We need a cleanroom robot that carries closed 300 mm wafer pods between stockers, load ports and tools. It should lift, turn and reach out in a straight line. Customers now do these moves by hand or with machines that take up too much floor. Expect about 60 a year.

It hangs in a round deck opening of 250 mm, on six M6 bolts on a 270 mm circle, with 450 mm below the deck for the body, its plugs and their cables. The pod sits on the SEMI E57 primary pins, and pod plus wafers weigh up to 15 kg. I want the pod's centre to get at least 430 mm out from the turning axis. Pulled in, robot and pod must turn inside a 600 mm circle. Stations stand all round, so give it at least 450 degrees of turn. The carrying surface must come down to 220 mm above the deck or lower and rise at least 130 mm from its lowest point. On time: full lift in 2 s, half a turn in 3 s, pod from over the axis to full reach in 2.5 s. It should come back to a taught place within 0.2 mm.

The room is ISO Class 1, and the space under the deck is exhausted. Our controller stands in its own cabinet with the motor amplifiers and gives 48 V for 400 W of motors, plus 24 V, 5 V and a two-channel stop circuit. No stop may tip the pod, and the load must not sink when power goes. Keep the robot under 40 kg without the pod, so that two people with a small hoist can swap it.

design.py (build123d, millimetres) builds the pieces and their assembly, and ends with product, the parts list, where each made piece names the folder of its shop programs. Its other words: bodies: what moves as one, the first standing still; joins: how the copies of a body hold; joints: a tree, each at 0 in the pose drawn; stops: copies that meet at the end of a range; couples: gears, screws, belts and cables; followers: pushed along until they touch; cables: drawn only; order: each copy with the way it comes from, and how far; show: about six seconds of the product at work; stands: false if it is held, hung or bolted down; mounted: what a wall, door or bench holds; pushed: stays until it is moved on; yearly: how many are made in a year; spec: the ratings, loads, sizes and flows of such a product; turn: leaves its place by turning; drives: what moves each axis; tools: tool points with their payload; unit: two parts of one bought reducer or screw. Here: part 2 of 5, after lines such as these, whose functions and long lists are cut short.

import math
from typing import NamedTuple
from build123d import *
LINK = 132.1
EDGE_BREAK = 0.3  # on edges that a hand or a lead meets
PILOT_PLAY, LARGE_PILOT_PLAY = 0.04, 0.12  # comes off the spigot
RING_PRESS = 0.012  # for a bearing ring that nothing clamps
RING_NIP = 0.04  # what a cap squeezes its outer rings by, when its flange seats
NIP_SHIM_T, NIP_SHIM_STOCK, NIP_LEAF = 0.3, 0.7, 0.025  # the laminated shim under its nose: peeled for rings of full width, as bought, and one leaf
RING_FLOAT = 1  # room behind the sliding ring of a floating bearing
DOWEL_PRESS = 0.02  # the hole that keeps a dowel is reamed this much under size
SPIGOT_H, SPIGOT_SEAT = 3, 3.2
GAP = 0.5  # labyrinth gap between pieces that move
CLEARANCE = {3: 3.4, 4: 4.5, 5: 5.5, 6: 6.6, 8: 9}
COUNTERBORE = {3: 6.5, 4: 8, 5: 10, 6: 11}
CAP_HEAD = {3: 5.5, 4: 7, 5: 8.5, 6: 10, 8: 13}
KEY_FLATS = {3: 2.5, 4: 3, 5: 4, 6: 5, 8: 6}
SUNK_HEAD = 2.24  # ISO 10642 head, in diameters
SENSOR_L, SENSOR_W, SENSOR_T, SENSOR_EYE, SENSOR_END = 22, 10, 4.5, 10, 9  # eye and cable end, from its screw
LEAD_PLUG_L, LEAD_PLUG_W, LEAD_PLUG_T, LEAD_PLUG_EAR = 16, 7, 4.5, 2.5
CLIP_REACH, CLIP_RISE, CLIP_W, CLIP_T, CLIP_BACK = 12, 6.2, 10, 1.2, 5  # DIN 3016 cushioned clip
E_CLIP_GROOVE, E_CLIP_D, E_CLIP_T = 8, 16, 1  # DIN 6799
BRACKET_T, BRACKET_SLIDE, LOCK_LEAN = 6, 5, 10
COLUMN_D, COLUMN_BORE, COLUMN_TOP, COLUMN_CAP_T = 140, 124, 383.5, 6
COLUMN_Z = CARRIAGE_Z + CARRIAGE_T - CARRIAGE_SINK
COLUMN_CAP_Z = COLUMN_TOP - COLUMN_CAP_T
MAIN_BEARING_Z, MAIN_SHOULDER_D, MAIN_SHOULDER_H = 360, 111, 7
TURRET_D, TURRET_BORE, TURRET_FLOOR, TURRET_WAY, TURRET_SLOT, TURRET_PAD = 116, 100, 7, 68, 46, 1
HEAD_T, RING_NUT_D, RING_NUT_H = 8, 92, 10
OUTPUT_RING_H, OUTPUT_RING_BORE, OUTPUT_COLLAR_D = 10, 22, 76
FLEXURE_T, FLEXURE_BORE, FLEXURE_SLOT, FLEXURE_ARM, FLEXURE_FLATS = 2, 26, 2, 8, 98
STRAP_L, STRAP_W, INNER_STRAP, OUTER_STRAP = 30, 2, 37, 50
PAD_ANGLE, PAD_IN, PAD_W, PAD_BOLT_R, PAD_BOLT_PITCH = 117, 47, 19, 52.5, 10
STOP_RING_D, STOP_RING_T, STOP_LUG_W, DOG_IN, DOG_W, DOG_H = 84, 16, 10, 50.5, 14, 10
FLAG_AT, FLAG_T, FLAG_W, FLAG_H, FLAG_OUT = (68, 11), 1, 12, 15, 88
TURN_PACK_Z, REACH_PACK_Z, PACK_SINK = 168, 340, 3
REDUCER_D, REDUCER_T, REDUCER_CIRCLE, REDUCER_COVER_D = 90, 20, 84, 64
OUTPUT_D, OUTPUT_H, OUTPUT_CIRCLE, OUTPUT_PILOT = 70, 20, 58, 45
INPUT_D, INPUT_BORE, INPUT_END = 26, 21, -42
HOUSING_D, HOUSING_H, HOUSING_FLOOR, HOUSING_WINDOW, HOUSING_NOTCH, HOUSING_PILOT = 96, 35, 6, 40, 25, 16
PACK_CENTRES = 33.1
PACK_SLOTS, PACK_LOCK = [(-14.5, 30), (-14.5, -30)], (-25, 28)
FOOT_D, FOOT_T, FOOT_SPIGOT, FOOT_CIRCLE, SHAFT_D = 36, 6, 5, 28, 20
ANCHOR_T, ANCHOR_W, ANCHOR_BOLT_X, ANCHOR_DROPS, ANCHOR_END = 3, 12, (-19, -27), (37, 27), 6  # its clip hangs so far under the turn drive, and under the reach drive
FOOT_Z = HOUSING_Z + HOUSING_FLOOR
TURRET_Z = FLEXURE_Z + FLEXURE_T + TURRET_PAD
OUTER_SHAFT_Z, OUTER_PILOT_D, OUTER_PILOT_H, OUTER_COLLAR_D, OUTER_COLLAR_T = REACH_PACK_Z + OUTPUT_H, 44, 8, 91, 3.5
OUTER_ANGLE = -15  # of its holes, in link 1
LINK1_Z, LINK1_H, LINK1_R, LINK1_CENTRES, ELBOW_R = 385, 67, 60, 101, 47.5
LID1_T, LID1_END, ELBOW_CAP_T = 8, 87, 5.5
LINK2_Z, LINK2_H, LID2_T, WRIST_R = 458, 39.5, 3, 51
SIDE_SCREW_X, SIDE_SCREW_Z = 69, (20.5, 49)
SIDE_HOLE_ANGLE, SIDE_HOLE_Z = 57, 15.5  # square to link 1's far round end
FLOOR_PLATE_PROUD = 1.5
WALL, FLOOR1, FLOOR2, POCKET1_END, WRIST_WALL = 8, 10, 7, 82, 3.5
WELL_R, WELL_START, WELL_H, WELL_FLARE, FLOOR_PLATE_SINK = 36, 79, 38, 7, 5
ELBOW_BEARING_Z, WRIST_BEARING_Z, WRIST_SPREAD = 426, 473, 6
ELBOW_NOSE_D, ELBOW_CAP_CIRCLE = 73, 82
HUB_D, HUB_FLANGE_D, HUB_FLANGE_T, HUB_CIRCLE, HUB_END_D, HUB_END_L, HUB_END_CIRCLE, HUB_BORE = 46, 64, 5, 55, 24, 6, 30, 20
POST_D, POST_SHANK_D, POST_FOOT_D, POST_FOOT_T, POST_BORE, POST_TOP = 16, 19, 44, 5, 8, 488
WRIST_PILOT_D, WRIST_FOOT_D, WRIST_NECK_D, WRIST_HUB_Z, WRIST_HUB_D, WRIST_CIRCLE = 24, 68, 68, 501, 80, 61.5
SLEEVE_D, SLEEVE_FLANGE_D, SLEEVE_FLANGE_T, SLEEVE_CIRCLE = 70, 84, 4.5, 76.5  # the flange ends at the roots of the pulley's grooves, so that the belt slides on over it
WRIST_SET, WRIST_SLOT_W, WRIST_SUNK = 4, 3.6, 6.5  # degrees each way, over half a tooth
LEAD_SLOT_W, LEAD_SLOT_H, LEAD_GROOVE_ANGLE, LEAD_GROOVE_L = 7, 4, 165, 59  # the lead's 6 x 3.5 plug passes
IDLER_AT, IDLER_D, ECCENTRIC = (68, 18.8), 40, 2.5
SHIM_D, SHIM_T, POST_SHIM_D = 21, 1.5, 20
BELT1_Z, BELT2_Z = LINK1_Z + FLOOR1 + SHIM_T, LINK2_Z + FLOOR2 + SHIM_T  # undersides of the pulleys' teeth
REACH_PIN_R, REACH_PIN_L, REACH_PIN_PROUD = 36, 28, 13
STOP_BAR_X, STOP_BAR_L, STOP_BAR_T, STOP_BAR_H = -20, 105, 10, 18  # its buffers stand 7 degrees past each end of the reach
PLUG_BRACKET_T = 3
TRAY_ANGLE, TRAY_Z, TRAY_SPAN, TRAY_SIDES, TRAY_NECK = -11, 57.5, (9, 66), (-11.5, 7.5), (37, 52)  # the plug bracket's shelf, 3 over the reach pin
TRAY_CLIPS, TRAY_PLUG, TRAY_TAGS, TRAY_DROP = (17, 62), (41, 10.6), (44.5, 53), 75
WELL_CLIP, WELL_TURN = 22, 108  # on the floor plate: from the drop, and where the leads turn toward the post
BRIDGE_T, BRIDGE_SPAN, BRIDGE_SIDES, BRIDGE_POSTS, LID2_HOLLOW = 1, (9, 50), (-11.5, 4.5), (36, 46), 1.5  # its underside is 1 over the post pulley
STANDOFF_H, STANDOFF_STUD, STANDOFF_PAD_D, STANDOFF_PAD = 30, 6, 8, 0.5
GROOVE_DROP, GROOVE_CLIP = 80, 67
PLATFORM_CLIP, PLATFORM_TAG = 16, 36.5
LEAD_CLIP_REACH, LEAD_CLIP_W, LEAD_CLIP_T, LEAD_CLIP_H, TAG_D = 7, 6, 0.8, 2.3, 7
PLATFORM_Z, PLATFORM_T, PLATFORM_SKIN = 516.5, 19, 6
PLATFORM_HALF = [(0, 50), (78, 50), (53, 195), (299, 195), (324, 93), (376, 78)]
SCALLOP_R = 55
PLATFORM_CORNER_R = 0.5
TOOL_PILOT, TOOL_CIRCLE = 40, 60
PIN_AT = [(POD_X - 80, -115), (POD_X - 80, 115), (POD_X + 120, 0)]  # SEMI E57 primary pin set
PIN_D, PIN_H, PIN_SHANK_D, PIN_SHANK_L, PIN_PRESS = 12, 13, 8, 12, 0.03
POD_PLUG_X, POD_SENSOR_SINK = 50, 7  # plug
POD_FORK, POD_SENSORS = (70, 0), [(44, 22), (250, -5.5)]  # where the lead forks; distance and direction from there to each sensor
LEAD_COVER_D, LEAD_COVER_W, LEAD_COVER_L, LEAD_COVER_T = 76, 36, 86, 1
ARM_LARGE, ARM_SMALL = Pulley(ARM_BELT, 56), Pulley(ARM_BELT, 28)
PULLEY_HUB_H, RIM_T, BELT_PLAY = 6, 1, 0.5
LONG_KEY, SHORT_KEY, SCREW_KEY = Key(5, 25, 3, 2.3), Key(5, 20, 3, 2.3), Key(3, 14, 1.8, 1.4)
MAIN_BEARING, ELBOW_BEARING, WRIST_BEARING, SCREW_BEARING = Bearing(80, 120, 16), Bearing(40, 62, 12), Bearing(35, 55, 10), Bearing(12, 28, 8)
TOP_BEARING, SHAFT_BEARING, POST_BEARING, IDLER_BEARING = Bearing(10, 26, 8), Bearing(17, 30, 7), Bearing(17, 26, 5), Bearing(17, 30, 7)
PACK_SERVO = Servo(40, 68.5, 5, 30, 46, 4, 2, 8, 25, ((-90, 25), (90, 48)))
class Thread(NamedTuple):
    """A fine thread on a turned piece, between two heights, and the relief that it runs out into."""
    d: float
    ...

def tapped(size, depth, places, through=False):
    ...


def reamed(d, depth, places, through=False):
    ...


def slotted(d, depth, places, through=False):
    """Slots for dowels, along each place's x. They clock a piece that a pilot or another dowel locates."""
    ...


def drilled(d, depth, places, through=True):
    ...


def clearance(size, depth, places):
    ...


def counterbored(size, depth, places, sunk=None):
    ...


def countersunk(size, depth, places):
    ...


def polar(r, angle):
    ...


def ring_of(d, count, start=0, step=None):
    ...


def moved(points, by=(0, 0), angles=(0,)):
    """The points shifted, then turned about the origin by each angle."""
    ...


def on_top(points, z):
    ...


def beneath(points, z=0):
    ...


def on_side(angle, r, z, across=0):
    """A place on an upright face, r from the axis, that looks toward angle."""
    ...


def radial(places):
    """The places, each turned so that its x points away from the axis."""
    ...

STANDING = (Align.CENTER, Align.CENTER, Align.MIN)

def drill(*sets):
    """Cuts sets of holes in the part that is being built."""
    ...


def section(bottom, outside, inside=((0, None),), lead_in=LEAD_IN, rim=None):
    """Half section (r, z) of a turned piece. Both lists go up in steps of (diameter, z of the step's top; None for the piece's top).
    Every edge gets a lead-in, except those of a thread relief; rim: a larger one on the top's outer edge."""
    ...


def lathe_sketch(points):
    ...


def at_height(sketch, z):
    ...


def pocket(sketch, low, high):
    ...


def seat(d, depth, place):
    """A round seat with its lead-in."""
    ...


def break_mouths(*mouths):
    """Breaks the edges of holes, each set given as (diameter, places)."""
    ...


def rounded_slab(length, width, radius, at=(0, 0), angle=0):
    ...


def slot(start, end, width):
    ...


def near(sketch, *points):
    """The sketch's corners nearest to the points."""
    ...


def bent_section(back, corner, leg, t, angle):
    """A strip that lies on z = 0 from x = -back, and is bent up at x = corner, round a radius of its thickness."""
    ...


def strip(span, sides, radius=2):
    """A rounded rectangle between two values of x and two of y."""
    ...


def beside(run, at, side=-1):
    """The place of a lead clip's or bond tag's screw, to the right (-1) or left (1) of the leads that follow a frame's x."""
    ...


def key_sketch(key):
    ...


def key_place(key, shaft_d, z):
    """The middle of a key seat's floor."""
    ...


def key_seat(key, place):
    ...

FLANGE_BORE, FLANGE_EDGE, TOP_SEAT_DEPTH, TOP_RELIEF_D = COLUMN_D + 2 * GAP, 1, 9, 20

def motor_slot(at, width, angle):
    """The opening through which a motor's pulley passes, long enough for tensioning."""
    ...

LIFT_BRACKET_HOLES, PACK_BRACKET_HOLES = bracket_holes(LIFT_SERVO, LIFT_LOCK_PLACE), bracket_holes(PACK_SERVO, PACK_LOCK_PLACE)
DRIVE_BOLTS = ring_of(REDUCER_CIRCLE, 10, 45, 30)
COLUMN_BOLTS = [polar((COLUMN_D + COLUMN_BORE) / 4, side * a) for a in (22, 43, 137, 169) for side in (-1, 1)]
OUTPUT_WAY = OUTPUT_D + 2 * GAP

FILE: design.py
FLAG_BACK = 5


def make_flag():
    """The vane that the three lift sensors see. Its origin is its screw's hole, on the face that bears on the carriage."""
    out = FLAG_OUT - FLAG_AT[0]
    with BuildPart() as flag:
        with BuildSketch(Plane.XZ) as side:
            Polygon((-FLAG_BACK, 0), (-FLAG_BACK, -FLAG_T), (out - FLAG_T, -FLAG_T), (out - FLAG_T, -FLAG_H), (out, -FLAG_H), (out, 0), align=None)
            fillet(near(side, (out, 0)), 2 * FLAG_T)
            fillet(near(side, (out - FLAG_T, -FLAG_T)), FLAG_T)
        extrude(amount=FLAG_W / 2, both=True)
        Hole(CLEARANCE[3] / 2)
    return flag.part


STOP_RING_BORE = OUTPUT_D + 0.3


def stop_ring_outline():
    with BuildSketch() as sketch:
        Circle(STOP_RING_D / 2)
        Rectangle(TURRET_D / 2, STOP_LUG_W, align=(Align.MIN, Align.CENTER))
        fillet(near(sketch, *[(STOP_RING_D / 2, side * STOP_LUG_W / 2) for side in (-1, 1)]), 5.5)
    return sketch.sketch


def make_stop_ring():
    """Lost-motion ring: the turret's dog takes it along by its lug, until the lug meets one of the carriage's two buffers."""
    with BuildPart() as ring:
        extrude(stop_ring_outline(), STOP_RING_T)
        seat(STOP_RING_BORE, STOP_RING_T, Rot(180, 0, 0))
    return ring.part


COLUMN_H = COLUMN_CAP_Z - COLUMN_Z
CAP_BOLTS = ring_of((COLUMN_D + MAIN_BEARING.outside) / 2, 8)
COLUMN = section(0, [(COLUMN_D - LARGE_PILOT_PLAY, COLUMN_H)], [(COLUMN_BORE, MAIN_BEARING_Z - MAIN_SHOULDER_H - COLUMN_Z), (MAIN_SHOULDER_D, MAIN_BEARING_Z - COLUMN_Z), (MAIN_BEARING.outside, None)])
COLUMN_HOLES = {"carriage": tapped(4, 12, beneath(COLUMN_BOLTS)), "cap": tapped(3, 8, on_top(CAP_BOLTS, COLUMN_H))}
OUTER_COLLAR_Z = MAIN_BEARING_Z + MAIN_BEARING.width
# the cap's lip lies over the outer shaft's collar: a labyrinth
COLUMN_CAP = section(OUTER_COLLAR_Z - COLUMN_CAP_Z + NIP_SHIM_T - RING_NIP, [(MAIN_BEARING.outside - 0.1, 0), (COLUMN_D - LARGE_PILOT_PLAY, COLUMN_CAP_T)],
                     [(MAIN_SHOULDER_D, 0), (OUTER_COLLAR_D + 2 * GAP, OUTER_COLLAR_Z + OUTER_COLLAR_T + GAP - COLUMN_CAP_Z), (OUTPUT_WAY, None)], rim=FLANGE_EDGE)
COLUMN_CAP_HOLES = countersunk(3, COLUMN_CAP_T, on_top(CAP_BOLTS, COLUMN_CAP_T))


def make_column():
    with BuildPart() as column:
        revolve(lathe_sketch(COLUMN), Axis.Z)
        drill(*COLUMN_HOLES.values())
    return column.part


def make_column_cap():
    with BuildPart() as cap:
        revolve(lathe_sketch(COLUMN_CAP), Axis.Z)
        drill(COLUMN_CAP_HOLES)
    return cap.part


# ================================================================ drive packs and turret
FOOT_BOLTS, FOOT_DOWELS = ring_of(FOOT_CIRCLE, 4, 45), ring_of(FOOT_CIRCLE, 2, 90)
HOUSING_HOLES = {
    "reducer": counterbored(3, HOUSING_H, beneath(DRIVE_BOLTS), 21),
    "foot": countersunk(4, HOUSING_FLOOR, beneath(FOOT_BOLTS)),
    "dowels": reamed(4 - DOWEL_PRESS, HOUSING_FLOOR, on_top(FOOT_DOWELS, HOUSING_FLOOR), through=True),
    "bracket": tapped(4, 9, beneath(moved(PACK_SLOTS, (PACK_CENTRES, 0)))),
    "anchor": tapped(4, HOUSING_FLOOR, beneath([(x, CLIP_REACH) for x in ANCHOR_BOLT_X]), through=True),
}


def belt_room():
    """Open toward the motor: through this window the belt is put on its pulleys, and its tension is tried."""
    with BuildSketch() as sketch:
        Circle(REDUCER_COVER_D / 2)
        Rectangle(HOUSING_D / 2 + 10, HOUSING_WINDOW, align=(Align.MIN, Align.CENTER))
    return sketch.sketch


def housing_notch():
    return slot((PACK_CENTRES - BRACKET_SLIDE / 2, 0), (HOUSING_D / 2 + 2, 0), HOUSING_NOTCH)


def make_drive_housing():
    with BuildPart() as housing:
        Cylinder(HOUSING_D / 2, HOUSING_H, align=STANDING)
        pocket(belt_room(), HOUSING_FLOOR, HOUSING_H)
        pocket(housing_notch(), 0, HOUSING_FLOOR)
        Hole(HOUSING_PILOT / 2)
        drill(*HOUSING_HOLES.values())
    return housing.part


ANCHOR_BACK, ANCHOR_CORNER, ANCHOR_LEG = ANCHOR_END - min(ANCHOR_BOLT_X), CLIP_RISE + ANCHOR_T, max(ANCHOR_DROPS) + ANCHOR_END
ANCHOR_HOLES = {
    "housing": clearance(4, ANCHOR_T, on_top([(x, 0) for x in ANCHOR_BOLT_X], ANCHOR_T)),
    "clip": tapped(4, ANCHOR_T, [on_side(180, -CLIP_RISE, drop) for drop in ANCHOR_DROPS], through=True),
}


def make_cable_anchor():
    """Hangs under a drive housing and holds a clip on the turn's axis. The leads twist between the two anchors, and their plugs feel none of it."""
    with BuildPart() as anchor:
        extrude(bent_section(ANCHOR_BACK, ANCHOR_CORNER, ANCHOR_LEG, ANCHOR_T, 90), ANCHOR_W / 2, both=True)
        drill(*ANCHOR_HOLES.values())
    return anchor.part


def pack_bracket_outline():
    half, ear, back, root = PACK_SERVO.side / 2, 36, -30, -6
    side = [(half, half), (root, half), (root, ear), (back, ear), (back, half), (-half, half)]
    with BuildSketch() as sketch:
        Polygon(*side, *[(x, -y) for x, y in side[::-1]], align=None)
        fillet(sketch.vertices(), 3.5)
    return sketch.sketch


def pack_bracket_slots():
    return [motor_slot(at, CLEARANCE[4], 0) for at in PACK_SLOTS]


def make_pack_bracket():
    with BuildPart() as bracket:
        extrude(pack_bracket_outline(), BRACKET_T, dir=(0, 0, 1))
        seat(PACK_SERVO.pilot_d, BRACKET_T, Pos(0, 0, BRACKET_T))
        for opening in pack_bracket_slots():
            pocket(opening, 0, BRACKET_T)
        drill(*PACK_BRACKET_HOLES.values())
    return bracket.part


FOOT_HOLES = {"housing": tapped(4, FOOT_T, beneath(FOOT_BOLTS), through=True), "dowels": slotted(4, FOOT_T, radial(beneath(FOOT_DOWELS)), through=True)}
FOOT_STEPS = [(HOUSING_PILOT - PILOT_PLAY, 0), (FOOT_D, FOOT_T)]
GUIDE_BORE, INNER_BORE = 13, 8
CABLE_GUIDE = section(-FOOT_SPIGOT, [*FOOT_STEPS, (SHAFT_D, OUTPUT_H - FOOT_Z)], [(GUIDE_BORE, None)])
INNER_Z = REACH_PACK_Z + FOOT_Z
SHAFT_BEARING_Z = LINK1_Z + OUTER_PILOT_H - SHAFT_BEARING.width
INNER_THREAD = Thread(SHAFT_BEARING.bore, 1, BELT1_Z + ARM_LARGE.top + 1 - INNER_Z, BELT1_Z + ARM_LARGE.top + 7 - INNER_Z)
INNER_SHAFT = section(-FOOT_SPIGOT, [*FOOT_STEPS, (SHAFT_D, SHAFT_BEARING_Z - INNER_Z), *INNER_THREAD.at_top], [(INNER_BORE, None)])
INNER_KEY = key_place(LONG_KEY, SHAFT_BEARING.bore, BELT1_Z + ARM_LARGE.face / 2 - GAP - INNER_Z)


def make_cable_guide():
    """Keeps the leads off the turn reducer's fast hollow input shaft."""
    with BuildPart() as guide:
        revolve(lathe_sketch(CABLE_GUIDE), Axis.Z)
        drill(*FOOT_HOLES.values())
    return guide.part


def make_inner_shaft():
    with BuildPart() as shaft:
        revolve(lathe_sketch(INNER_SHAFT), Axis.Z)
        key_seat(LONG_KEY, INNER_KEY)
        drill(*FOOT_HOLES.values())
    return shaft.part


# The column's main bearing carries the arm and, through the reach reducer, the turret. The turn reducer only drives it, through a flexure.
OUTPUT_BOLTS = ring_of(OUTPUT_CIRCLE, 6)
OUTPUT_RING = section(-2.5, [(OUTPUT_PILOT - PILOT_PLAY, 0), (OUTPUT_D - PILOT_PLAY, COLUMN_Z + STOP_RING_T + GAP - TURN_PACK_Z - OUTPUT_H), (OUTPUT_COLLAR_D, OUTPUT_RING_H - TURRET_PAD),
                             (TURRET_WAY, OUTPUT_RING_H), (FLEXURE_BORE - 0.2, OUTPUT_RING_H + FLEXURE_T)], [(OUTPUT_RING_BORE, None)], 0.3)
OUTPUT_RING_HOLES = clearance(4, OUTPUT_RING_H, on_top(OUTPUT_BOLTS, OUTPUT_RING_H))


def make_output_ring():
    """Carries the flexure; its collar keeps the stop ring down."""
    with BuildPart() as ring:
        revolve(lathe_sketch(OUTPUT_RING), Axis.Z)
        drill(OUTPUT_RING_HOLES)
    return ring.part


HALF_TURNS = (Rot(0, 0, 0), Rot(0, 0, 180))
PAD_BOLTS = moved([(PAD_BOLT_R, side * PAD_BOLT_PITCH / 2) for side in (-1, 1)], angles=(PAD_ANGLE, PAD_ANGLE + 180))


def pads(more=0):
    """Where the flexure is screwed to the turret, drawn on outward; more: grown by so much."""
    with BuildSketch() as sketch:
        with PolarLocations(PAD_IN - more, 2, PAD_ANGLE):
            Rectangle(PAD_IN, PAD_W + 2 * more, align=(Align.MIN, Align.CENTER))
    return sketch.sketch


def flexure_outline():
    """A hub, a frame and two lugs, joined by two pairs of straps at right angles: stiff in torque, soft sideways, in tilt and in height."""
    hub_r, half = TURRET_WAY / 2, STRAP_L / 2
    inner, outer = INNER_STRAP + STRAP_W / 2, OUTER_STRAP - STRAP_W / 2
    with BuildSketch() as sketch:
        Circle(TURRET_D / 2)
        Circle(hub_r + FLEXURE_SLOT, mode=Mode.SUBTRACT)
        add(pads(FLEXURE_SLOT), mode=Mode.SUBTRACT)
        for turn in HALF_TURNS:
            with Locations(turn * Pos(0, half)):
                Rectangle(inner + FLEXURE_SLOT, STRAP_L + FLEXURE_ARM + FLEXURE_SLOT, align=(Align.MIN, Align.MAX), mode=Mode.SUBTRACT)
            with Locations(turn * Pos(half, outer - FLEXURE_SLOT)):
                Rectangle(STRAP_L + FLEXURE_ARM, half, align=(Align.MAX, Align.MIN), mode=Mode.SUBTRACT)
        Circle(hub_r)
        add(pads())
        for turn in HALF_TURNS:
            with Locations(turn * Pos(inner, -half)):
                Rectangle(inner, FLEXURE_ARM, align=Align.MAX)
                Rectangle(STRAP_W, STRAP_L, align=(Align.MAX, Align.MIN))
            with Locations(turn * Pos(half, outer)):
                Rectangle(STRAP_L + FLEXURE_ARM, STRAP_W, align=(Align.MAX, Align.MIN))
        Circle(TURRET_D / 2, mode=Mode.INTERSECT)
        Rectangle(FLEXURE_FLATS, 2 * TURRET_D, mode=Mode.INTERSECT)
        roots = [(inner, half), *[(inner - STRAP_W, side * half) for side in (-1, 1)], *[(side * half, y) for side in (-1, 1) for y in (outer, outer + STRAP_W)]]
        fillet(near(sketch, *moved(roots, angles=(0, 180))), 0.9)
        Circle(FLEXURE_BORE / 2, mode=Mode.SUBTRACT)
        with Locations(*OUTPUT_BOLTS, *PAD_BOLTS):
            Circle(CLEARANCE[4] / 2, mode=Mode.SUBTRACT)
    return sketch.sketch


def make_flexure():
    """0.25 mm of offset bends a strap to 320 MPa with 57 N; 24 N m pulls it with 81 MPa."""
    with BuildPart() as plate:
        extrude(flexure_outline(), FLEXURE_T)
    return plate.part


TURRET_H = REACH_PACK_Z - TURRET_Z
HEAD_BOLTS = ring_of((TURRET_D + TURRET_BORE) / 2, 6, 50, 52)
TURRET_TUBE = section(-DOG_H, [(TURRET_D, TURRET_H)], [(TURRET_WAY, TURRET_FLOOR), (TURRET_BORE, None)])
TURRET_HOLES = {"flexure": tapped(4, 7.5, beneath(PAD_BOLTS, -TURRET_PAD)), "head": tapped(4, 10, on_top(HEAD_BOLTS, TURRET_H))}
TURRET_CUT = 42  # the side openings go in as far as this from the axis


def turret_underside(round_pads):
    """What is cut away round the dog, and then round the pads too."""
    with BuildSketch() as sketch:
        Circle(TURRET_D / 2 + 12)
        with Locations((-DOG_IN, 0)):
            Rectangle(DOG_IN, DOG_W, align=(Align.MAX, Align.CENTER), mode=Mode.SUBTRACT)
        if round_pads:
            add(pads(), mode=Mode.SUBTRACT)
    return sketch.sketch


def turret_openings():
    """The slot in which the reach motor stands, and the window through which its plugs are reached."""
    low = TURRET_FLOOR + 1
    return [rounded_slab(TURRET_H, TURRET_SLOT, 6.5).moved(on_side(0, TURRET_CUT, low + TURRET_H / 2)),
            rounded_slab(64, TURRET_SLOT, 10).moved(on_side(180, TURRET_CUT, low + 40))]


def make_turret_tube():
    with BuildPart() as tube:
        revolve(lathe_sketch(TURRET_TUBE), Axis.Z)
        pocket(turret_underside(False), -DOG_H, -TURRET_PAD)
        pocket(turret_underside(True), -TURRET_PAD, 0)
        for opening in turret_openings():
            extrude(opening, TURRET_D / 2 - TURRET_CUT, mode=Mode.SUBTRACT)
        drill(*TURRET_HOLES.values())
    return tube.part


TURRET_HEAD = section(-PACK_SINK, [(TURRET_BORE - LARGE_PILOT_PLAY, 0), (TURRET_D, HEAD_T)], [(REDUCER_D, 0), (OUTPUT_WAY, None)])
HEAD_HOLES = {"tube": clearance(4, HEAD_T, beneath(HEAD_BOLTS)), "reducer": tapped(3, HEAD_T, beneath(DRIVE_BOLTS), through=True)}
RING_NUT = section(0, [(RING_NUT_D, RING_NUT_H)], [(MAIN_BEARING.bore, None)])
RING_NUT_CIRCLE = (RING_NUT_D + MAIN_BEARING.bore) / 2
RING_NUT_HOLES = {
    "pin spanner": drilled(3, 4, on_top(ring_of(RING_NUT_CIRCLE, 2), RING_NUT_H), through=False),
    "lock screws": tapped(3, RING_NUT_H, on_top(ring_of(RING_NUT_CIRCLE, 2, 90), RING_NUT_H), through=True),
}


def make_turret_head():
    with BuildPart() as head:
        revolve(lathe_sketch(TURRET_HEAD), Axis.Z)
        drill(*HEAD_HOLES.values())
    return head.part


def make_ring_nut():
    with BuildPart() as nut:
        revolve(lathe_sketch(RING_NUT), Axis.Z)
        drill(*RING_NUT_HOLES.values())
    return nut.part


OUTER_H = LINK1_Z - OUTER_SHAFT_Z
SHOULDER_BOLTS, SHOULDER_DOWEL = ring_of(OUTPUT_CIRCLE, 6, 30), [polar(OUTPUT_CIRCLE / 2, 194)]
OUTER_THREAD = Thread(MAIN_BEARING.bore, 1.5, MAIN_BEARING_Z - RING_NUT_H - GAP - OUTER_SHAFT_Z, MAIN_BEARING_Z - 2 - OUTER_SHAFT_Z)
OUTER_SHAFT = section(OUTER_THREAD.low, [*OUTER_THREAD.at_bottom, (MAIN_BEARING.bore, OUTER_COLLAR_Z - OUTER_SHAFT_Z), (OUTER_COLLAR_D, OUTER_COLLAR_Z + OUTER_COLLAR_T - OUTER_SHAFT_Z),
                                         (OUTPUT_D, OUTER_H), (OUTER_PILOT_D - PILOT_PLAY, OUTER_H + OUTER_PILOT_H)],
                      [(OUTPUT_D, 0), (INPUT_D, SHAFT_BEARING_Z - RING_FLOAT - OUTER_SHAFT_Z), (SHAFT_BEARING.outside, None)])
OUTER_HOLES = {
    "reducer": counterbored(4, OUTER_H, on_top(OUTPUT_BOLTS, OUTER_H), 13),
    "link": tapped(5, 13, on_top(SHOULDER_BOLTS, OUTER_H)),
    "dowel": reamed(4 - DOWEL_PRESS, 6, on_top(SHOULDER_DOWEL, OUTER_H)),
}


def make_outer_shaft():
    """Runs in the main bearing, which takes the arm's 100 N m of overturning moment straight into the column."""
    with BuildPart() as shaft:
        revolve(lathe_sketch(OUTER_SHAFT), Axis.Z)
        drill(*OUTER_HOLES.values())
    return shaft.part


# ================================================================ link 1
LID1_Z = LINK1_H - LID1_T
ELBOW = (LINK, 0)
LID1_BOLTS = ring_of(2 * LINK1_R - WALL - 0.6, 4, 90, 60) + [(50, side * (LINK1_R - WALL / 2 - 0.3)) for side in (-1, 1)]
FLOOR_PLATE_BOLTS = moved(ring_of(2 * WELL_R + WALL, 2, -40, 80) + [point for side in (-1, 1) for point in moved([(-x, side * (WELL_R + WALL / 2)) for x in (0, 35)], angles=[-side * WELL_FLARE])], ELBOW)
ELBOW_CAP_BOLTS = ring_of(ELBOW_CAP_CIRCLE, 6, 30)
ELBOW_SEAT_Z, ELBOW_LIP_D = ELBOW_BEARING_Z - LINK1_Z, 56
ELBOW_NOSE_Z = ELBOW_SEAT_Z + 2 * ELBOW_BEARING.width - GAP
IDLER_BOLT = (IDLER_AT[0] - ECCENTRIC, IDLER_AT[1])
LINK1_HOLES = {
    "shaft": counterbored(5, FLOOR1, on_top(moved(SHOULDER_BOLTS, angles=[OUTER_ANGLE]), FLOOR1)),
    "dowel": slotted(4, FLOOR1, radial(beneath(moved(SHOULDER_DOWEL, angles=[OUTER_ANGLE]))), through=True),
    "idler": tapped(5, FLOOR1, beneath([IDLER_BOLT]), through=True),
    "lid": tapped(3, 9, on_top(LID1_BOLTS, LID1_Z)),
    "cap": tapped(4, 9, on_top(moved(ELBOW_CAP_BOLTS, ELBOW), LINK1_H)),
    "floor plate": tapped(3, 8, beneath(FLOOR_PLATE_BOLTS, FLOOR_PLATE_SINK)),
    "plug bracket": countersunk(3, WALL, [on_side(90, LINK1_R, z, -SIDE_SCREW_X) for z in SIDE_SCREW_Z]),
    "side hole": drilled(5, 18, [Pos(LINK1_CENTRES, 0) * on_side(SIDE_HOLE_ANGLE, LINK1_R, SIDE_HOLE_Z)]),  # lets in the air that sweeps the belt's dust down into the body
}


def link1_outline():
    with BuildSketch() as sketch:
        SlotCenterPoint((LINK1_CENTRES / 2, 0), (LINK1_CENTRES, 0), 2 * LINK1_R)
        with Locations(ELBOW):
            Circle(ELBOW_R)
        fillet(near(sketch, (LINK, ELBOW_R), (LINK, -ELBOW_R)), 9)
    return sketch.sketch


def shoulder_side(play, beyond):
    """Link 1's plan from the shoulder to the lid's end, round the elbow cap; beyond: how far it overshoots the sides."""
    with BuildSketch() as sketch:
        Circle(LINK1_R + beyond)
        Rectangle(LID1_END - play, 2 * (LINK1_R + beyond), align=(Align.MIN, Align.CENTER))
        with Locations(ELBOW):
            Circle(ELBOW_R + GAP + play, mode=Mode.SUBTRACT)
        fillet(near(sketch, (LID1_END, 17), (LID1_END, -17)), 12)
    return sketch.sketch


def lid1_step():
    return shoulder_side(0, 10)


def lid1_outline():
    return shoulder_side(0.4, 0)


def link1_pocket():
    with BuildSketch() as sketch:
        Circle(LINK1_R - WALL)
        Rectangle(POCKET1_END, 2 * (LINK1_R - WALL), align=(Align.MIN, Align.CENTER))
        fillet(sketch.vertices().group_by(Axis.X)[-1], 6.5)
    return sketch.sketch

def elbow_well(more=0):
    """The room under the elbow, which widens with the belt and opens into the shoulder's pocket; more: its outline grown."""
    r, start = WELL_R + more, WELL_START - more
    x, y = polar(r, 90 - WELL_FLARE)
    mouth = y + (LINK + x - start) * math.tan(math.radians(WELL_FLARE))
    with BuildSketch() as sketch:
        with BuildLine():
            Polyline((LINK + x, y), (start, mouth), (start, -mouth), (LINK + x, -y))
            ThreePointArc((LINK + x, -y), (LINK + r, 0), (LINK + x, y))
        make_face()
        fillet(sketch.vertices().group_by(Axis.X)[0], 7 + more)
    return sketch.sketch


def stop_bar_outline(play=0):
    half = (STOP_BAR_L - STOP_BAR_T) / 2
    return slot((STOP_BAR_X, -half), (STOP_BAR_X, half), STOP_BAR_T + play)


def make_link1():
    with BuildPart() as link:
        extrude(link1_outline(), LINK1_H)
        pocket(lid1_step(), LID1_Z, LINK1_H)
        pocket(link1_pocket(), FLOOR1, LID1_Z)
        pocket(stop_bar_outline(0.1), LID1_Z - STOP_BAR_H, LID1_Z)
        pocket(elbow_well(), 0, WELL_H)
        pocket(elbow_well(WALL), 0, FLOOR_PLATE_SINK)
        seat(OUTER_PILOT_D, FLOOR1, Rot(180, 0, 0))
        seat(ELBOW_NOSE_D, LINK1_H - ELBOW_NOSE_Z, Pos(LINK, 0, LINK1_H))
        seat(ELBOW_BEARING.outside, ELBOW_NOSE_Z - ELBOW_SEAT_Z, Pos(LINK, 0, ELBOW_NOSE_Z))
        with Locations(ELBOW):
            Hole(ELBOW_LIP_D / 2)
        drill(*LINK1_HOLES.values())
    return link.part


STOP_BAR_HOLES = tapped(4, STOP_BAR_T, [on_side(0, STOP_BAR_X + STOP_BAR_T / 2, STOP_BAR_H / 2, side * REACH_PIN_R) for side in (-1, 1)], through=True)


def make_stop_bar():
    """Lies in two notches under the lid. The pin in the shoulder pulley meets its buffers."""
    with BuildPart() as bar:
        extrude(stop_bar_outline(), STOP_BAR_H)
        drill(STOP_BAR_HOLES)
    return bar.part


LID1_HOLES = countersunk(3, LID1_T, on_top(LID1_BOLTS, LID1_T))
LID1_HOLLOW = 4


def lid1_hollow():
    return slot((0, 0), (28, 0), 2 * (LINK1_R - WALL - 2))


def make_lid1():
    with BuildPart() as lid:
        extrude(lid1_outline(), LID1_T)
        pocket(lid1_hollow(), 0, LID1_HOLLOW)
        drill(LID1_HOLES)
    return lid.part


FLOOR_PLATE_T = FLOOR_PLATE_SINK + FLOOR_PLATE_PROUD
POST_BOLTS = ring_of(32, 4, 45)
DROP1 = polar(TRAY_DROP, TRAY_ANGLE)
WELL_RUN = Pos(*DROP1, FLOOR_PLATE_T) * Rot(0, 0, math.degrees(math.atan2(-DROP1[1], WELL_TURN - DROP1[0])))
FLOOR_PLATE_HOLES = {
    "link": countersunk(3, FLOOR_PLATE_T, beneath(FLOOR_PLATE_BOLTS)),
    "post": countersunk(4, FLOOR_PLATE_T, beneath(moved(POST_BOLTS, ELBOW))),
    "clip": tapped(3, FLOOR_PLATE_T, [beside(WELL_RUN, WELL_CLIP)], through=True),
}


def floor_plate_outline():
    return elbow_well(WALL - 0.1)


def make_floor_plate():
    with BuildPart() as plate:
        extrude(floor_plate_outline(), FLOOR_PLATE_T)
        seat(POST_D, SPIGOT_SEAT, Pos(LINK, 0, FLOOR_PLATE_T))
        drill(*FLOOR_PLATE_HOLES.values())
    return plate.part


# the elbow hub's flange runs in the cap's recess, under link 2: a labyrinth
ELBOW_CAP = section(ELBOW_NOSE_Z + GAP - LINK1_H + NIP_SHIM_T - RING_NIP, [(ELBOW_NOSE_D - 0.1, 0), (2 * ELBOW_R, ELBOW_CAP_T)],
                    [(ELBOW_LIP_D, ELBOW_CAP_T - HUB_FLANGE_T), (HUB_FLANGE_D + 2 * GAP, None)], 0.3)
ELBOW_CAP_HOLES = countersunk(4, ELBOW_CAP_T, on_top(ELBOW_CAP_BOLTS, ELBOW_CAP_T))


def make_elbow_cap():
    with BuildPart() as cap:
        revolve(lathe_sketch(ELBOW_CAP), Axis.Z)
        drill(ELBOW_CAP_HOLES)
    return cap.part


PLUG_BRACKET_W, PLUG_BRACKET_Y = 10, LINK1_R - WALL
TRAY_BEND = (PLUG_BRACKET_Y - 2 * PLUG_BRACKET_T, TRAY_Z - 2 * PLUG_BRACKET_T)  # y and z of the bend's axis
TRAY_RUN = Rot(0, 0, TRAY_ANGLE) * Pos(0, 0, TRAY_Z)
PLUG_BRACKET_HOLES = {
    "wall": tapped(3, PLUG_BRACKET_T, [on_side(90, PLUG_BRACKET_Y, z, -SIDE_SCREW_X) for z in SIDE_SCREW_Z], through=True),
    "plug": tapped(3, PLUG_BRACKET_T, [TRAY_RUN * Pos(TRAY_PLUG) * Rot(0, 0, 180)], through=True),
    "clips": tapped(3, PLUG_BRACKET_T, [beside(TRAY_RUN, at) for at in TRAY_CLIPS], through=True),
    "tags": tapped(3, PLUG_BRACKET_T, [beside(TRAY_RUN, at) for at in TRAY_TAGS], through=True),
}


def plug_bracket_outline():
    """The leg that lies on the link's wall, in x and z, up to the bend."""
    (low, top), half, (left, right) = SIDE_SCREW_Z, PLUG_BRACKET_W / 2, TRAY_NECK
    near_x, far_x, arm_z = SIDE_SCREW_X - half, SIDE_SCREW_X + half, top - PLUG_BRACKET_W
    with BuildSketch() as sketch:
        Polygon((near_x, low - half), (far_x, low - half), (far_x, top + half), (near_x, top + half), (near_x, top), (right, top),
                (right, TRAY_BEND[1]), (left, TRAY_BEND[1]), (left, arm_z), (near_x, arm_z), align=None)
        fillet(sketch.vertices().filter_by(lambda corner: abs(corner.Y - TRAY_BEND[1]) > 0.1), 2)
    return sketch.sketch


def tray_outline():
    """The shelf, in x and y, from the bend on."""
    with BuildSketch() as sketch:
        add(strip(TRAY_SPAN, TRAY_SIDES).moved(Rot(0, 0, TRAY_ANGLE)))
        with Locations((TRAY_NECK[0], TRAY_BEND[0])):
            Rectangle(TRAY_NECK[1] - TRAY_NECK[0], PLUG_BRACKET_Y, align=(Align.MIN, Align.MAX))
    return sketch.sketch


def make_plug_bracket():
    """Its shelf carries the leads from the inner shaft's mouth over the reach pin, and the plug and tags at which the arm parts from the body. Its origin is link 1's."""
    with BuildPart() as bracket:
        extrude(plug_bracket_outline().moved(Plane.XZ.offset(-PLUG_BRACKET_Y).location), PLUG_BRACKET_T, dir=(0, -1, 0))
        with BuildSketch(Plane.YZ.offset(TRAY_NECK[0])):
            with Locations(TRAY_BEND):
                Circle(2 * PLUG_BRACKET_T)
                Circle(PLUG_BRACKET_T, mode=Mode.SUBTRACT)
                Rectangle(2 * PLUG_BRACKET_T, 2 * PLUG_BRACKET_T, align=Align.MIN, mode=Mode.INTERSECT)
        extrude(amount=TRAY_NECK[1] - TRAY_NECK[0])
        extrude(at_height(tray_outline(), TRAY_Z), PLUG_BRACKET_T, dir=(0, 0, -1))
        drill(*PLUG_BRACKET_HOLES.values())
    return bracket.part


IDLER_W, IDLER_BORE = ARM_LARGE.face, IDLER_BEARING.outside - RING_PRESS
IDLER_ROLLER = section(0, [(IDLER_D, IDLER_W)], [(IDLER_BORE, IDLER_BEARING.width), (26, IDLER_W - IDLER_BEARING.width), (IDLER_BORE, None)])
BUSH_HEAD_Z, BUSH_H, BUSH_FLATS = SHIM_T + IDLER_W, 32, 18
IDLER_BUSH = section(0.2, [(IDLER_BEARING.bore, BUSH_HEAD_Z), (SHIM_D, BUSH_H)], lead_in=0.3)
BUSH_FLATS_Z, BUSH_HOLE = BUSH_HEAD_Z + 1, counterbored(5, BUSH_H, on_top([(-ECCENTRIC, 0)], BUSH_H), 8.5)


def make_idler_roller():
    with BuildPart() as roller:
        revolve(lathe_sketch(IDLER_ROLLER), Axis.Z)
    return roller.part


def make_idler_bush():
    """Turned by its flats about the offset screw, it sets the 500 belt's path from 497.7 to 504.2; without the idler the path is 478.
    The screw clamps bush, inner rings, spacer and shim to the link's floor."""
    with BuildPart() as bush:
        revolve(lathe_sketch(IDLER_BUSH), Axis.Z)
        with Locations(*[(0, side * BUSH_FLATS, BUSH_FLATS_Z) for side in (-1, 1)]):
            Box(SHIM_D, BUSH_FLATS, BUSH_H, align=STANDING, mode=Mode.SUBTRACT)
        drill(BUSH_HOLE)
    return bush.part


def spacer(outside, bore, height, stock=0):
    """stock: what the lathe leaves on each face for grinding."""
    return section(-stock, [(outside, height + stock)], [(bore, None)], 0.3 + stock)


def washer(outside, bore, height):
    return [(outside / 2, 0), (outside / 2, height), (bore / 2, height), (bore / 2, 0)]


SHOULDER_SPACER = washer(SHIM_D, SHAFT_BEARING.bore + 0.1, BELT1_Z - RIM_T - SHAFT_BEARING_Z - SHAFT_BEARING.width)
IDLER_SPACER = spacer(SHIM_D, IDLER_BEARING.bore + 0.1, IDLER_W - 2 * IDLER_BEARING.width)
# The wrist bearings' preload lies in their matched faces, so their two spacers are ground together, equal within 0.002, and kept as a pair
INNER_SPACER_SIZE, OUTER_SPACER_SIZE = (41, WRIST_BEARING.bore + 0.1, WRIST_SPREAD), (WRIST_BEARING.outside - 0.1, 49, WRIST_SPREAD)
INNER_SPACER, OUTER_SPACER, SPACER_STOCK = spacer(*INNER_SPACER_SIZE), spacer(*OUTER_SPACER_SIZE), 0.1


def make_spacer(half_section):
    with BuildPart() as ring:
        revolve(lathe_sketch(half_section), Axis.Z)
    return ring.part


# ================================================================ elbow, link 2 and wrist
FLOOR2_Z = LINK2_Z + FLOOR2
HUB_BOLTS = ring_of(HUB_CIRCLE, 6, 15)
HUB_END_BOLTS, HUB_END_DOWELS = ring_of(HUB_END_CIRCLE, 6, 30), ring_of(HUB_END_CIRCLE, 2)
ELBOW_SPACER_Z = BELT1_Z + ARM_SMALL.top
HUB_END_Z = ELBOW_BEARING_Z + GAP - LINK2_Z  # short of the spacer, so that the pulley's screws preload the bearings
POST_BEARING_Z = FLOOR2_Z - POST_BEARING.width
ELBOW_HUB = section(ELBOW_SPACER_Z - HUB_END_L + GAP - LINK2_Z,
                    [(HUB_END_D - PILOT_PLAY, HUB_END_Z), (ELBOW_BEARING.bore, ELBOW_BEARING_Z + 2 * ELBOW_BEARING.width - LINK2_Z), (HUB_D, -HUB_FLANGE_T), (HUB_FLANGE_D, 0), (ELBOW_BEARING.bore - PILOT_PLAY, FLOOR2)],
                    [(HUB_BORE, POST_BEARING_Z - RING_FLOAT - LINK2_Z), (POST_BEARING.outside, None)])
HUB_HOLES = {
    "link": tapped(4, HUB_FLANGE_T, on_top(HUB_BOLTS, 0), through=True),
    "pulley": tapped(3, 8.5, beneath(HUB_END_BOLTS, HUB_END_Z)),
    "dowels": reamed(3 - DOWEL_PRESS, 6, beneath(HUB_END_DOWELS, HUB_END_Z)),
}


def make_elbow_hub():
    with BuildPart() as hub:
        revolve(lathe_sketch(ELBOW_HUB), Axis.Z)
        drill(*HUB_HOLES.values())
    return hub.part


ELBOW_SPACER_T = ELBOW_BEARING_Z - ELBOW_SPACER_Z
ELBOW_SPACER = washer(HUB_D, HUB_END_D + 0.1, ELBOW_SPACER_T)
ELBOW_SPACER_HOLES = clearance(3, ELBOW_SPACER_T, on_top(HUB_END_BOLTS + HUB_END_DOWELS, ELBOW_SPACER_T))


def make_elbow_spacer():
    with BuildPart() as disc:
        revolve(lathe_sketch(ELBOW_SPACER), Axis.Z)
        drill(ELBOW_SPACER_HOLES)
    return disc.part


POST_Z = LINK1_Z + FLOOR_PLATE_SINK
ELBOW_POST = section(-SPIGOT_H, [(POST_D - PILOT_PLAY, 0), (POST_FOOT_D, POST_FOOT_T), (POST_SHANK_D, POST_BEARING_Z - POST_Z), (POST_BEARING.bore + RING_PRESS, POST_TOP - POST_Z)], [(POST_BORE, None)], 0.3)
POST_END_D, POST_END_Z = POST_BEARING.bore - 0.02, FLOOR2_Z - POST_Z  # eased above the bearing, so that the pulley slides on
POST_HOLES = {"plate": tapped(4, POST_FOOT_T, beneath(POST_BOLTS), through=True), "lead": drilled(11, 15, beneath([(0, 0)], -SPIGOT_H), through=False)}
POST_KEY = key_place(SHORT_KEY, POST_BEARING.bore, BELT2_Z + SHORT_KEY.length / 2 - GAP - POST_Z)


def lead_slot(length, angle):
    """The way for the sensors' lead under a post, from its bore toward the link's root."""
    return slot((0, 0), polar(length, angle), LEAD_SLOT_W)


def post_slot():
    return lead_slot(POST_FOOT_D / 2 + 2, 180)


def make_elbow_post():
    with BuildPart() as post:
        revolve(lathe_sketch(ELBOW_POST), Axis.Z)
        with BuildSketch(Plane.XY.offset(POST_END_Z)):
            Circle(POST_SHANK_D / 2)
            Circle(POST_END_D / 2, mode=Mode.SUBTRACT)
        extrude(amount=POST_TOP - FLOOR2_Z, mode=Mode.SUBTRACT)
        pocket(post_slot(), -SPIGOT_H, LEAD_SLOT_H)
        key_seat(SHORT_KEY, POST_KEY)
        drill(*POST_HOLES.values())
    return post.part


def link2_plan(small=ELBOW_R, large=WRIST_R):
    """Two round ends and the straight flanks between them."""
    lean = 90 + math.degrees(math.asin((large - small) / LINK))
    (ax, ay), (bx, by) = polar(small, lean), polar(large, lean)
    with BuildSketch() as sketch:
        with BuildLine():
            ThreePointArc((ax, ay), (-small, 0), (ax, -ay))
            Line((ax, -ay), (LINK + bx, -by))
            ThreePointArc((LINK + bx, -by), (LINK + large, 0), (LINK + bx, by))
            Line((LINK + bx, by), (ax, ay))
        make_face()
    return sketch.sketch


LID2_EDGE = WALL / 2 + 0.3
LID2_BOLTS = ring_of(2 * (ELBOW_R - LID2_EDGE), 2, 135, 90) + [(x, side * (ELBOW_R - LID2_EDGE + (WRIST_R - ELBOW_R) * x / LINK)) for x in (28, 90) for side in (-1, 1)]
IDLER2_BOLT = (LINK - IDLER_BOLT[0], -IDLER_BOLT[1])
GROOVE_RUN = Pos(LINK, 0, FLOOR2) * Rot(0, 0, LEAD_GROOVE_ANGLE + 180)
DROP2 = (GROOVE_RUN * Pos(-GROOVE_DROP, 0)).position
BRIDGE_Z = FLOOR2 - STANDOFF_PAD + STANDOFF_H
BRIDGE_RUN = Rot(0, 0, math.degrees(math.atan2(DROP2.Y, DROP2.X))) * Pos(0, 0, BRIDGE_Z + BRIDGE_T)
STANDOFFS = [tuple(beside(BRIDGE_RUN, at).position)[:2] for at in BRIDGE_POSTS]
GROOVE_CLIP_PLACE = beside(GROOVE_RUN, -GROOVE_CLIP, 1)
LINK2_HOLES = {
    "standoffs": tapped(3, FLOOR2 - STANDOFF_PAD, beneath(STANDOFFS), through=True),
    "clip": tapped(3, FLOOR2, beneath([tuple(GROOVE_CLIP_PLACE.position)[:2]]), through=True),
    "hub": countersunk(4, FLOOR2, on_top(HUB_BOLTS, FLOOR2)),
    "post": tapped(4, FLOOR2, on_top(moved(HUB_BOLTS, ELBOW), FLOOR2), through=True),
    "idler": tapped(5, FLOOR2, on_top([IDLER2_BOLT], FLOOR2), through=True),
    "lid": tapped(3, 8, on_top(LID2_BOLTS, LINK2_H)),
}


def link2_pocket():
    """Widened along the belt toward the wrist pulley, and round the idler's swing."""
    with BuildSketch() as sketch:
        add(link2_plan(ELBOW_R - WALL, WRIST_R - WALL))
        add(link2_plan(ARM_SMALL.rim_d / 2 + 1, WRIST_R - WRIST_WALL))
        with Locations(IDLER2_BOLT):
            Circle(IDLER_D / 2 + ECCENTRIC + 1.5)
    return sketch.sketch


def link2_groove():
    return lead_slot(LEAD_GROOVE_L, LEAD_GROOVE_ANGLE).moved(Pos(ELBOW))


def make_link2():
    with BuildPart() as link:
        extrude(link2_plan(), LINK2_H)
        pocket(link2_pocket(), FLOOR2, LINK2_H)
        pocket(link2_groove(), FLOOR2 - LEAD_SLOT_H, FLOOR2)
        seat(ELBOW_BEARING.bore, FLOOR2, Rot(180, 0, 0))
        seat(WRIST_PILOT_D, SPIGOT_SEAT, Pos(LINK, 0, FLOOR2))
        drill(drilled(STANDOFF_PAD_D, STANDOFF_PAD, on_top(STANDOFFS, FLOOR2)), *LINK2_HOLES.values())
    return link.part


def lead_bridge_outline():
    with BuildSketch() as sketch:
        add(strip(BRIDGE_SPAN, BRIDGE_SIDES))
        with Locations(*[(at, -LEAD_CLIP_REACH) for at in BRIDGE_POSTS]):
            Circle(CLEARANCE[3] / 2, mode=Mode.SUBTRACT)
    return sketch.sketch


def make_lead_bridge():
    """Carries the leads from the elbow post's mouth over the post pulley, which turns under it."""
    with BuildPart() as bridge:
        extrude(lead_bridge_outline(), BRIDGE_T)
    return bridge.part


LID2_HOLES = countersunk(3, LID2_T, on_top(LID2_BOLTS, LID2_T))


def lid2_outline():
    with BuildSketch() as sketch:
        add(link2_plan())
        with Locations(ELBOW):
            Circle(WRIST_NECK_D / 2 + GAP, mode=Mode.SUBTRACT)
    return sketch.sketch


def lid2_hollow():
    """Room for the leads on the bridge."""
    return strip((-6, BRIDGE_SPAN[1] + 10), BRIDGE_SIDES, 6).moved(Rot(0, 0, BRIDGE_RUN.orientation.Z))


def make_lid2():
    with BuildPart() as lid:
        extrude(lid2_outline(), LID2_T)
        pocket(lid2_hollow(), 0, LID2_HOLLOW)
        drill(LID2_HOLES)
    return lid.part


WRIST_NUT_Z = WRIST_BEARING_Z + 2 * WRIST_BEARING.width + WRIST_SPREAD
WRIST_THREAD = Thread(30, 1.5, WRIST_NUT_Z + 1.5 - FLOOR2_Z, WRIST_NUT_Z + 7.5 - FLOOR2_Z)
WRIST_BORE = 18
WRIST_POST = section(-SPIGOT_H, [(WRIST_PILOT_D - PILOT_PLAY, 0), (WRIST_FOOT_D, HUB_FLANGE_T), (41, WRIST_BEARING_Z - FLOOR2_Z), (WRIST_BEARING.bore, WRIST_NUT_Z - 2 - FLOOR2_Z), *WRIST_THREAD.at_top], [(WRIST_BORE, None)])
WRIST_POST_HOLES = countersunk(4, HUB_FLANGE_T, on_top(HUB_BOLTS, HUB_FLANGE_T))


def wrist_post_slot():
    return lead_slot(WRIST_PILOT_D / 2 + 2, LEAD_GROOVE_ANGLE)


def make_wrist_post():
    with BuildPart() as post:
        revolve(lathe_sketch(WRIST_POST), Axis.Z)
        pocket(wrist_post_slot(), -SPIGOT_H, 0)
        drill(WRIST_POST_HOLES)
    return post.part


WRIST_BOLTS, TOOL_BOLTS, TOOL_DOWEL = ring_of(WRIST_CIRCLE, 6), ring_of(TOOL_CIRCLE, 6, 30), [polar(TOOL_CIRCLE / 2, 197.5)]
SLEEVE_Z, SLEEVE_BOLTS, SLEEVE_DOWEL = BELT2_Z + ARM_LARGE.face, ring_of(SLEEVE_CIRCLE, 6, 30), [(SLEEVE_CIRCLE / 2, 0)]
SLEEVE_H, WRIST_HUB_H = WRIST_HUB_Z - SLEEVE_Z, PLATFORM_Z - WRIST_HUB_Z
# the lid runs between the sleeve's flange and the wrist hub: a labyrinth
WRIST_SLEEVE = section(WRIST_BEARING_Z - 2 - SLEEVE_Z, [(SLEEVE_D - PILOT_PLAY, 0), (SLEEVE_FLANGE_D, SLEEVE_FLANGE_T), (WRIST_NECK_D, SLEEVE_H)], [(50, WRIST_BEARING_Z - SLEEVE_Z), (WRIST_BEARING.outside, None)], 0.3)
SLEEVE_HOLES = {
    "hub": tapped(3, 10, on_top(WRIST_BOLTS, SLEEVE_H)),
    "pulley": countersunk(3, SLEEVE_FLANGE_T, on_top(SLEEVE_BOLTS, SLEEVE_FLANGE_T)),
    "dowel": reamed(3 - DOWEL_PRESS, SLEEVE_FLANGE_T, on_top(SLEEVE_DOWEL, SLEEVE_FLANGE_T), through=True),
}
WRIST_NOSE_BORE = 49
WRIST_HUB = section(WRIST_NUT_Z - WRIST_HUB_Z + NIP_SHIM_T - RING_NIP, [(WRIST_BEARING.outside - PILOT_PLAY, 0), (WRIST_HUB_D, WRIST_HUB_H), (TOOL_PILOT - PILOT_PLAY, WRIST_HUB_H + SPIGOT_H)],
                    [(WRIST_NOSE_BORE, 7), (12, None)])
WRIST_HUB_HOLES = {
    "platform": tapped(5, 10, on_top(TOOL_BOLTS, WRIST_HUB_H)),
    "dowel": reamed(4 - DOWEL_PRESS, 6, on_top(TOOL_DOWEL, WRIST_HUB_H)),
}


def make_wrist_sleeve():
    with BuildPart() as sleeve:
        revolve(lathe_sketch(WRIST_SLEEVE), Axis.Z)
        drill(*SLEEVE_HOLES.values())
    return sleeve.part


def wrist_slots(width):
    """The hub turns on its screws in these, to set the platform along the line of reach."""
    return [slot(*moved([bolt], angles=(-WRIST_SET, WRIST_SET)), width) for bolt in WRIST_BOLTS]


def make_wrist_hub():
    with BuildPart() as hub:
        revolve(lathe_sketch(WRIST_HUB), Axis.Z)
        for shank, head in zip(wrist_slots(WRIST_SLOT_W), wrist_slots(COUNTERBORE[3])):
            pocket(shank, 0, WRIST_HUB_H)
            pocket(head, WRIST_HUB_H - WRIST_SUNK, WRIST_HUB_H)
        drill(*WRIST_HUB_HOLES.values())
    return hub.part


# ================================================================ platform
POD_SENSOR_Z, LEAD_COVER_Z = PLATFORM_T - POD_SENSOR_SINK, PLATFORM_T - LEAD_COVER_T
# one sensor looks up between the door-side pins and one beside the rear pin; a pod that hangs 1 mm high at either is out of its range
POD_SENSOR_PLACES = [Pos(POD_FORK) * Rot(0, 0, angle) * Pos(distance, 0) * Rot(0, 0, 180) for distance, angle in POD_SENSORS]
POD_PLUG_AT, LEAD_COVER_BOLTS = (POD_PLUG_X, -LEAD_PLUG_W), [(-32, 0), (78, -13), (78, 13)]
PLATFORM_RUN = Pos(0, 0, POD_SENSOR_Z)
PLATFORM_HOLES = {
    "clip and tag": tapped(3, 6, [beside(PLATFORM_RUN, at, 1) for at in (PLATFORM_CLIP, PLATFORM_TAG)]),
    "hub": counterbored(5, PLATFORM_T, on_top(TOOL_BOLTS, PLATFORM_T), 7.5),
    "lead": drilled(12, PLATFORM_T, on_top([(0, 0)], PLATFORM_T)),
    "pins": reamed(PIN_SHANK_D, PLATFORM_T, on_top(PIN_AT, PLATFORM_T), through=True),  # a worn pin is pressed out from below
    "sensors": tapped(3, 7, [place * Pos(0, 0, POD_SENSOR_Z) for place in POD_SENSOR_PLACES]),
    "plug": tapped(3, 7, on_top([POD_PLUG_AT], POD_SENSOR_Z)),
    "cover": tapped(3, 7, on_top(LEAD_COVER_BOLTS, LEAD_COVER_Z)),
    "dowel": slotted(4, 7, radial(beneath(TOOL_DOWEL))),
}
PIN_TOP_MOUTHS, PIN_LOW_MOUTHS = (PIN_SHANK_D, PLATFORM_HOLES["pins"].places), (PIN_SHANK_D, beneath(PIN_AT))


def platform_outline():
    with BuildSketch() as sketch:
        Polygon(*[(x, -y) for x, y in PLATFORM_HALF], *PLATFORM_HALF[::-1], align=None)
        Circle(PLATFORM_HALF[0][1])
        for (x, y), radius in ((PLATFORM_HALF[1], 20), (PLATFORM_HALF[4], SCALLOP_R), *[(PLATFORM_HALF[k], PLATFORM_CORNER_R) for k in (2, 3, 5)]):
            fillet(near(sketch, (x, y), (x, -y)), radius)
    return sketch.sketch


def platform_pockets():
    # four pockets in the underside, either side of a solid spine
    return [rounded_slab(length, 128, 12, (x, side * 119)) for x, length in ((103, 38), (218, 144)) for side in (-1, 1)]


def pod_lead_ways():
    """The beds of the two sensors, the clip, the bond tag and the plug, and the grooves between them."""
    beds = [rounded_slab(SENSOR_L + 5, SENSOR_W + 0.4, 3, (SENSOR_END - SENSOR_L / 2, 0)).moved(place) for place in POD_SENSOR_PLACES]
    beds += [strip((at - 4.5, at + 4.5), (-5, 11.5), 2.6) for at in (PLATFORM_CLIP, PLATFORM_TAG)]
    grooves = [slot(POD_FORK, tuple(place.position)[:2], 5) for place in POD_SENSOR_PLACES]
    return [*beds, rounded_slab(LEAD_PLUG_L + 10, 2 * LEAD_PLUG_W + 3, 2.6, (POD_PLUG_X, -LEAD_PLUG_W / 2)), slot((0, 0), POD_FORK, LEAD_SLOT_W), *grooves]


def lead_cover_outline(play=0):
    with BuildSketch() as sketch:
        Circle(LEAD_COVER_D / 2 + play)
        Rectangle(LEAD_COVER_L + play, LEAD_COVER_W + 2 * play, align=(Align.MIN, Align.CENTER))
        fillet(sketch.vertices(), 6 + play)
    return sketch.sketch


def platform_mouth():
    """The one opening that the cover's recess, the grooves and the beds make in the platform's top."""
    with BuildSketch() as sketch:
        add([lead_cover_outline(0.3), *pod_lead_ways()])
    return sketch.sketch


def lead_cover_blank():
    with BuildSketch() as sketch:
        add(lead_cover_outline())
        with Locations(*LEAD_COVER_BOLTS):
            Circle(CLEARANCE[3] / 2, mode=Mode.SUBTRACT)
    return sketch.sketch


def make_lead_cover():
    """Shuts the wrist's bore off from the pod."""
    with BuildPart() as cover:
        extrude(lead_cover_blank(), LEAD_COVER_T)
    return cover.part


def make_platform():
    with BuildPart() as platform:
        extrude(platform_outline(), PLATFORM_T, dir=(0, 0, 1))
        for room in platform_pockets():
            pocket(room, 0, PLATFORM_T - PLATFORM_SKIN)
        pocket(lead_cover_outline(0.3), LEAD_COVER_Z, PLATFORM_T)
        for room in pod_lead_ways():
            pocket(room, POD_SENSOR_Z, PLATFORM_T)
        levels = platform.edges().group_by(Axis.Z)
        chamfer(levels[0] + levels[-1], EDGE_BREAK)
        seat(TOOL_PILOT, SPIGOT_SEAT, Rot(180, 0, 0))
        drill(*PLATFORM_HOLES.values())
        break_mouths(PIN_TOP_MOUTHS, PIN_LOW_MOUTHS)
    return platform.part


PIN = section(-PIN_SHANK_L, [(PIN_SHANK_D + PIN_PRESS, 0), (PIN_D, PIN_H)])


def make_pin():
    with BuildPart() as pin:
        revolve(lathe_sketch(PIN), Axis.Z)
        split(bisect_by=Plane.XY.offset(PIN_H - PIN_D / 2), keep=Keep.BOTTOM)
        with Locations((0, 0, PIN_H - PIN_D / 2)):
            Sphere(PIN_D / 2, arc_size1=0, align=STANDING)
    return pin.part


# ================================================================ bought: screws, pins and nuts
def hex_socket(flats, top, depth):
    with BuildSketch(Plane.XY.offset(top)) as sketch:
        RegularPolygon(flats / 2, 6, major_radius=False)
    return sketch.sketch, -depth


def make_screw(standard, size, length):
    r, flats = size / 2, KEY_FLATS[size]
    head, top = {
        "ISO4762": ([(r, 0), (CAP_HEAD.get(size, 0) / 2, 0), (CAP_HEAD.get(size, 0) / 2, 0.9 * size), (0.45 * CAP_HEAD.get(size, 0), size)], size),
        "ISO7380": ([(r, 0), (0.95 * size, 0), (0.95 * size, 0.1 * size), (0.75 * size, 0.38 * size), (0.42 * size, 0.55 * size)], 0.55 * size),
        "ISO10642": ([(r, (1 - SUNK_HEAD) * r), (SUNK_HEAD * r, 0)], 0),
        "ISO4026": ([(r, 0)], 0),
    }[standard]
    flats = {"ISO4762": flats, "ISO4026": r}.get(standard, 0.8 * flats)
    with BuildPart() as screw:
        revolve(lathe_sketch([(0, -length), (0.77 * r, -length), (r, 0.12 * size - length), *head, (0, top)]), Axis.Z)
        extrude(*hex_socket(flats, top, 0.45 * size), mode=Mode.SUBTRACT)
    return screw.part


def make_dowel(d, length):
    with BuildPart() as dowel:
        Cylinder(d / 2, length, align=STANDING)
        chamfer(dowel.edges().filter_by(GeomType.CIRCLE), d / 10)
    return dowel.part


def make_ring(outside, bore, height):
    with BuildPart() as ring:
        Cylinder(outside / 2, height, align=STANDING)
        Hole(bore / 2)
    return ring.part


def make_key(key):
    with BuildPart() as piece:
        extrude(key_sketch(key), key.width)
    return piece.part


def make_e_clip():
    with BuildPart() as clip:
        Cylinder(E_CLIP_D / 2, E_CLIP_T, align=STANDING)
        Hole(E_CLIP_GROOVE / 2)
        Box(E_CLIP_D, 0.85 * E_CLIP_GROOVE, E_CLIP_T, align=(Align.MIN, Align.CENTER, Align.MIN), mode=Mode.SUBTRACT)
    return clip.part


JACK_POST_H, JACK_STUD = 4.8, 5
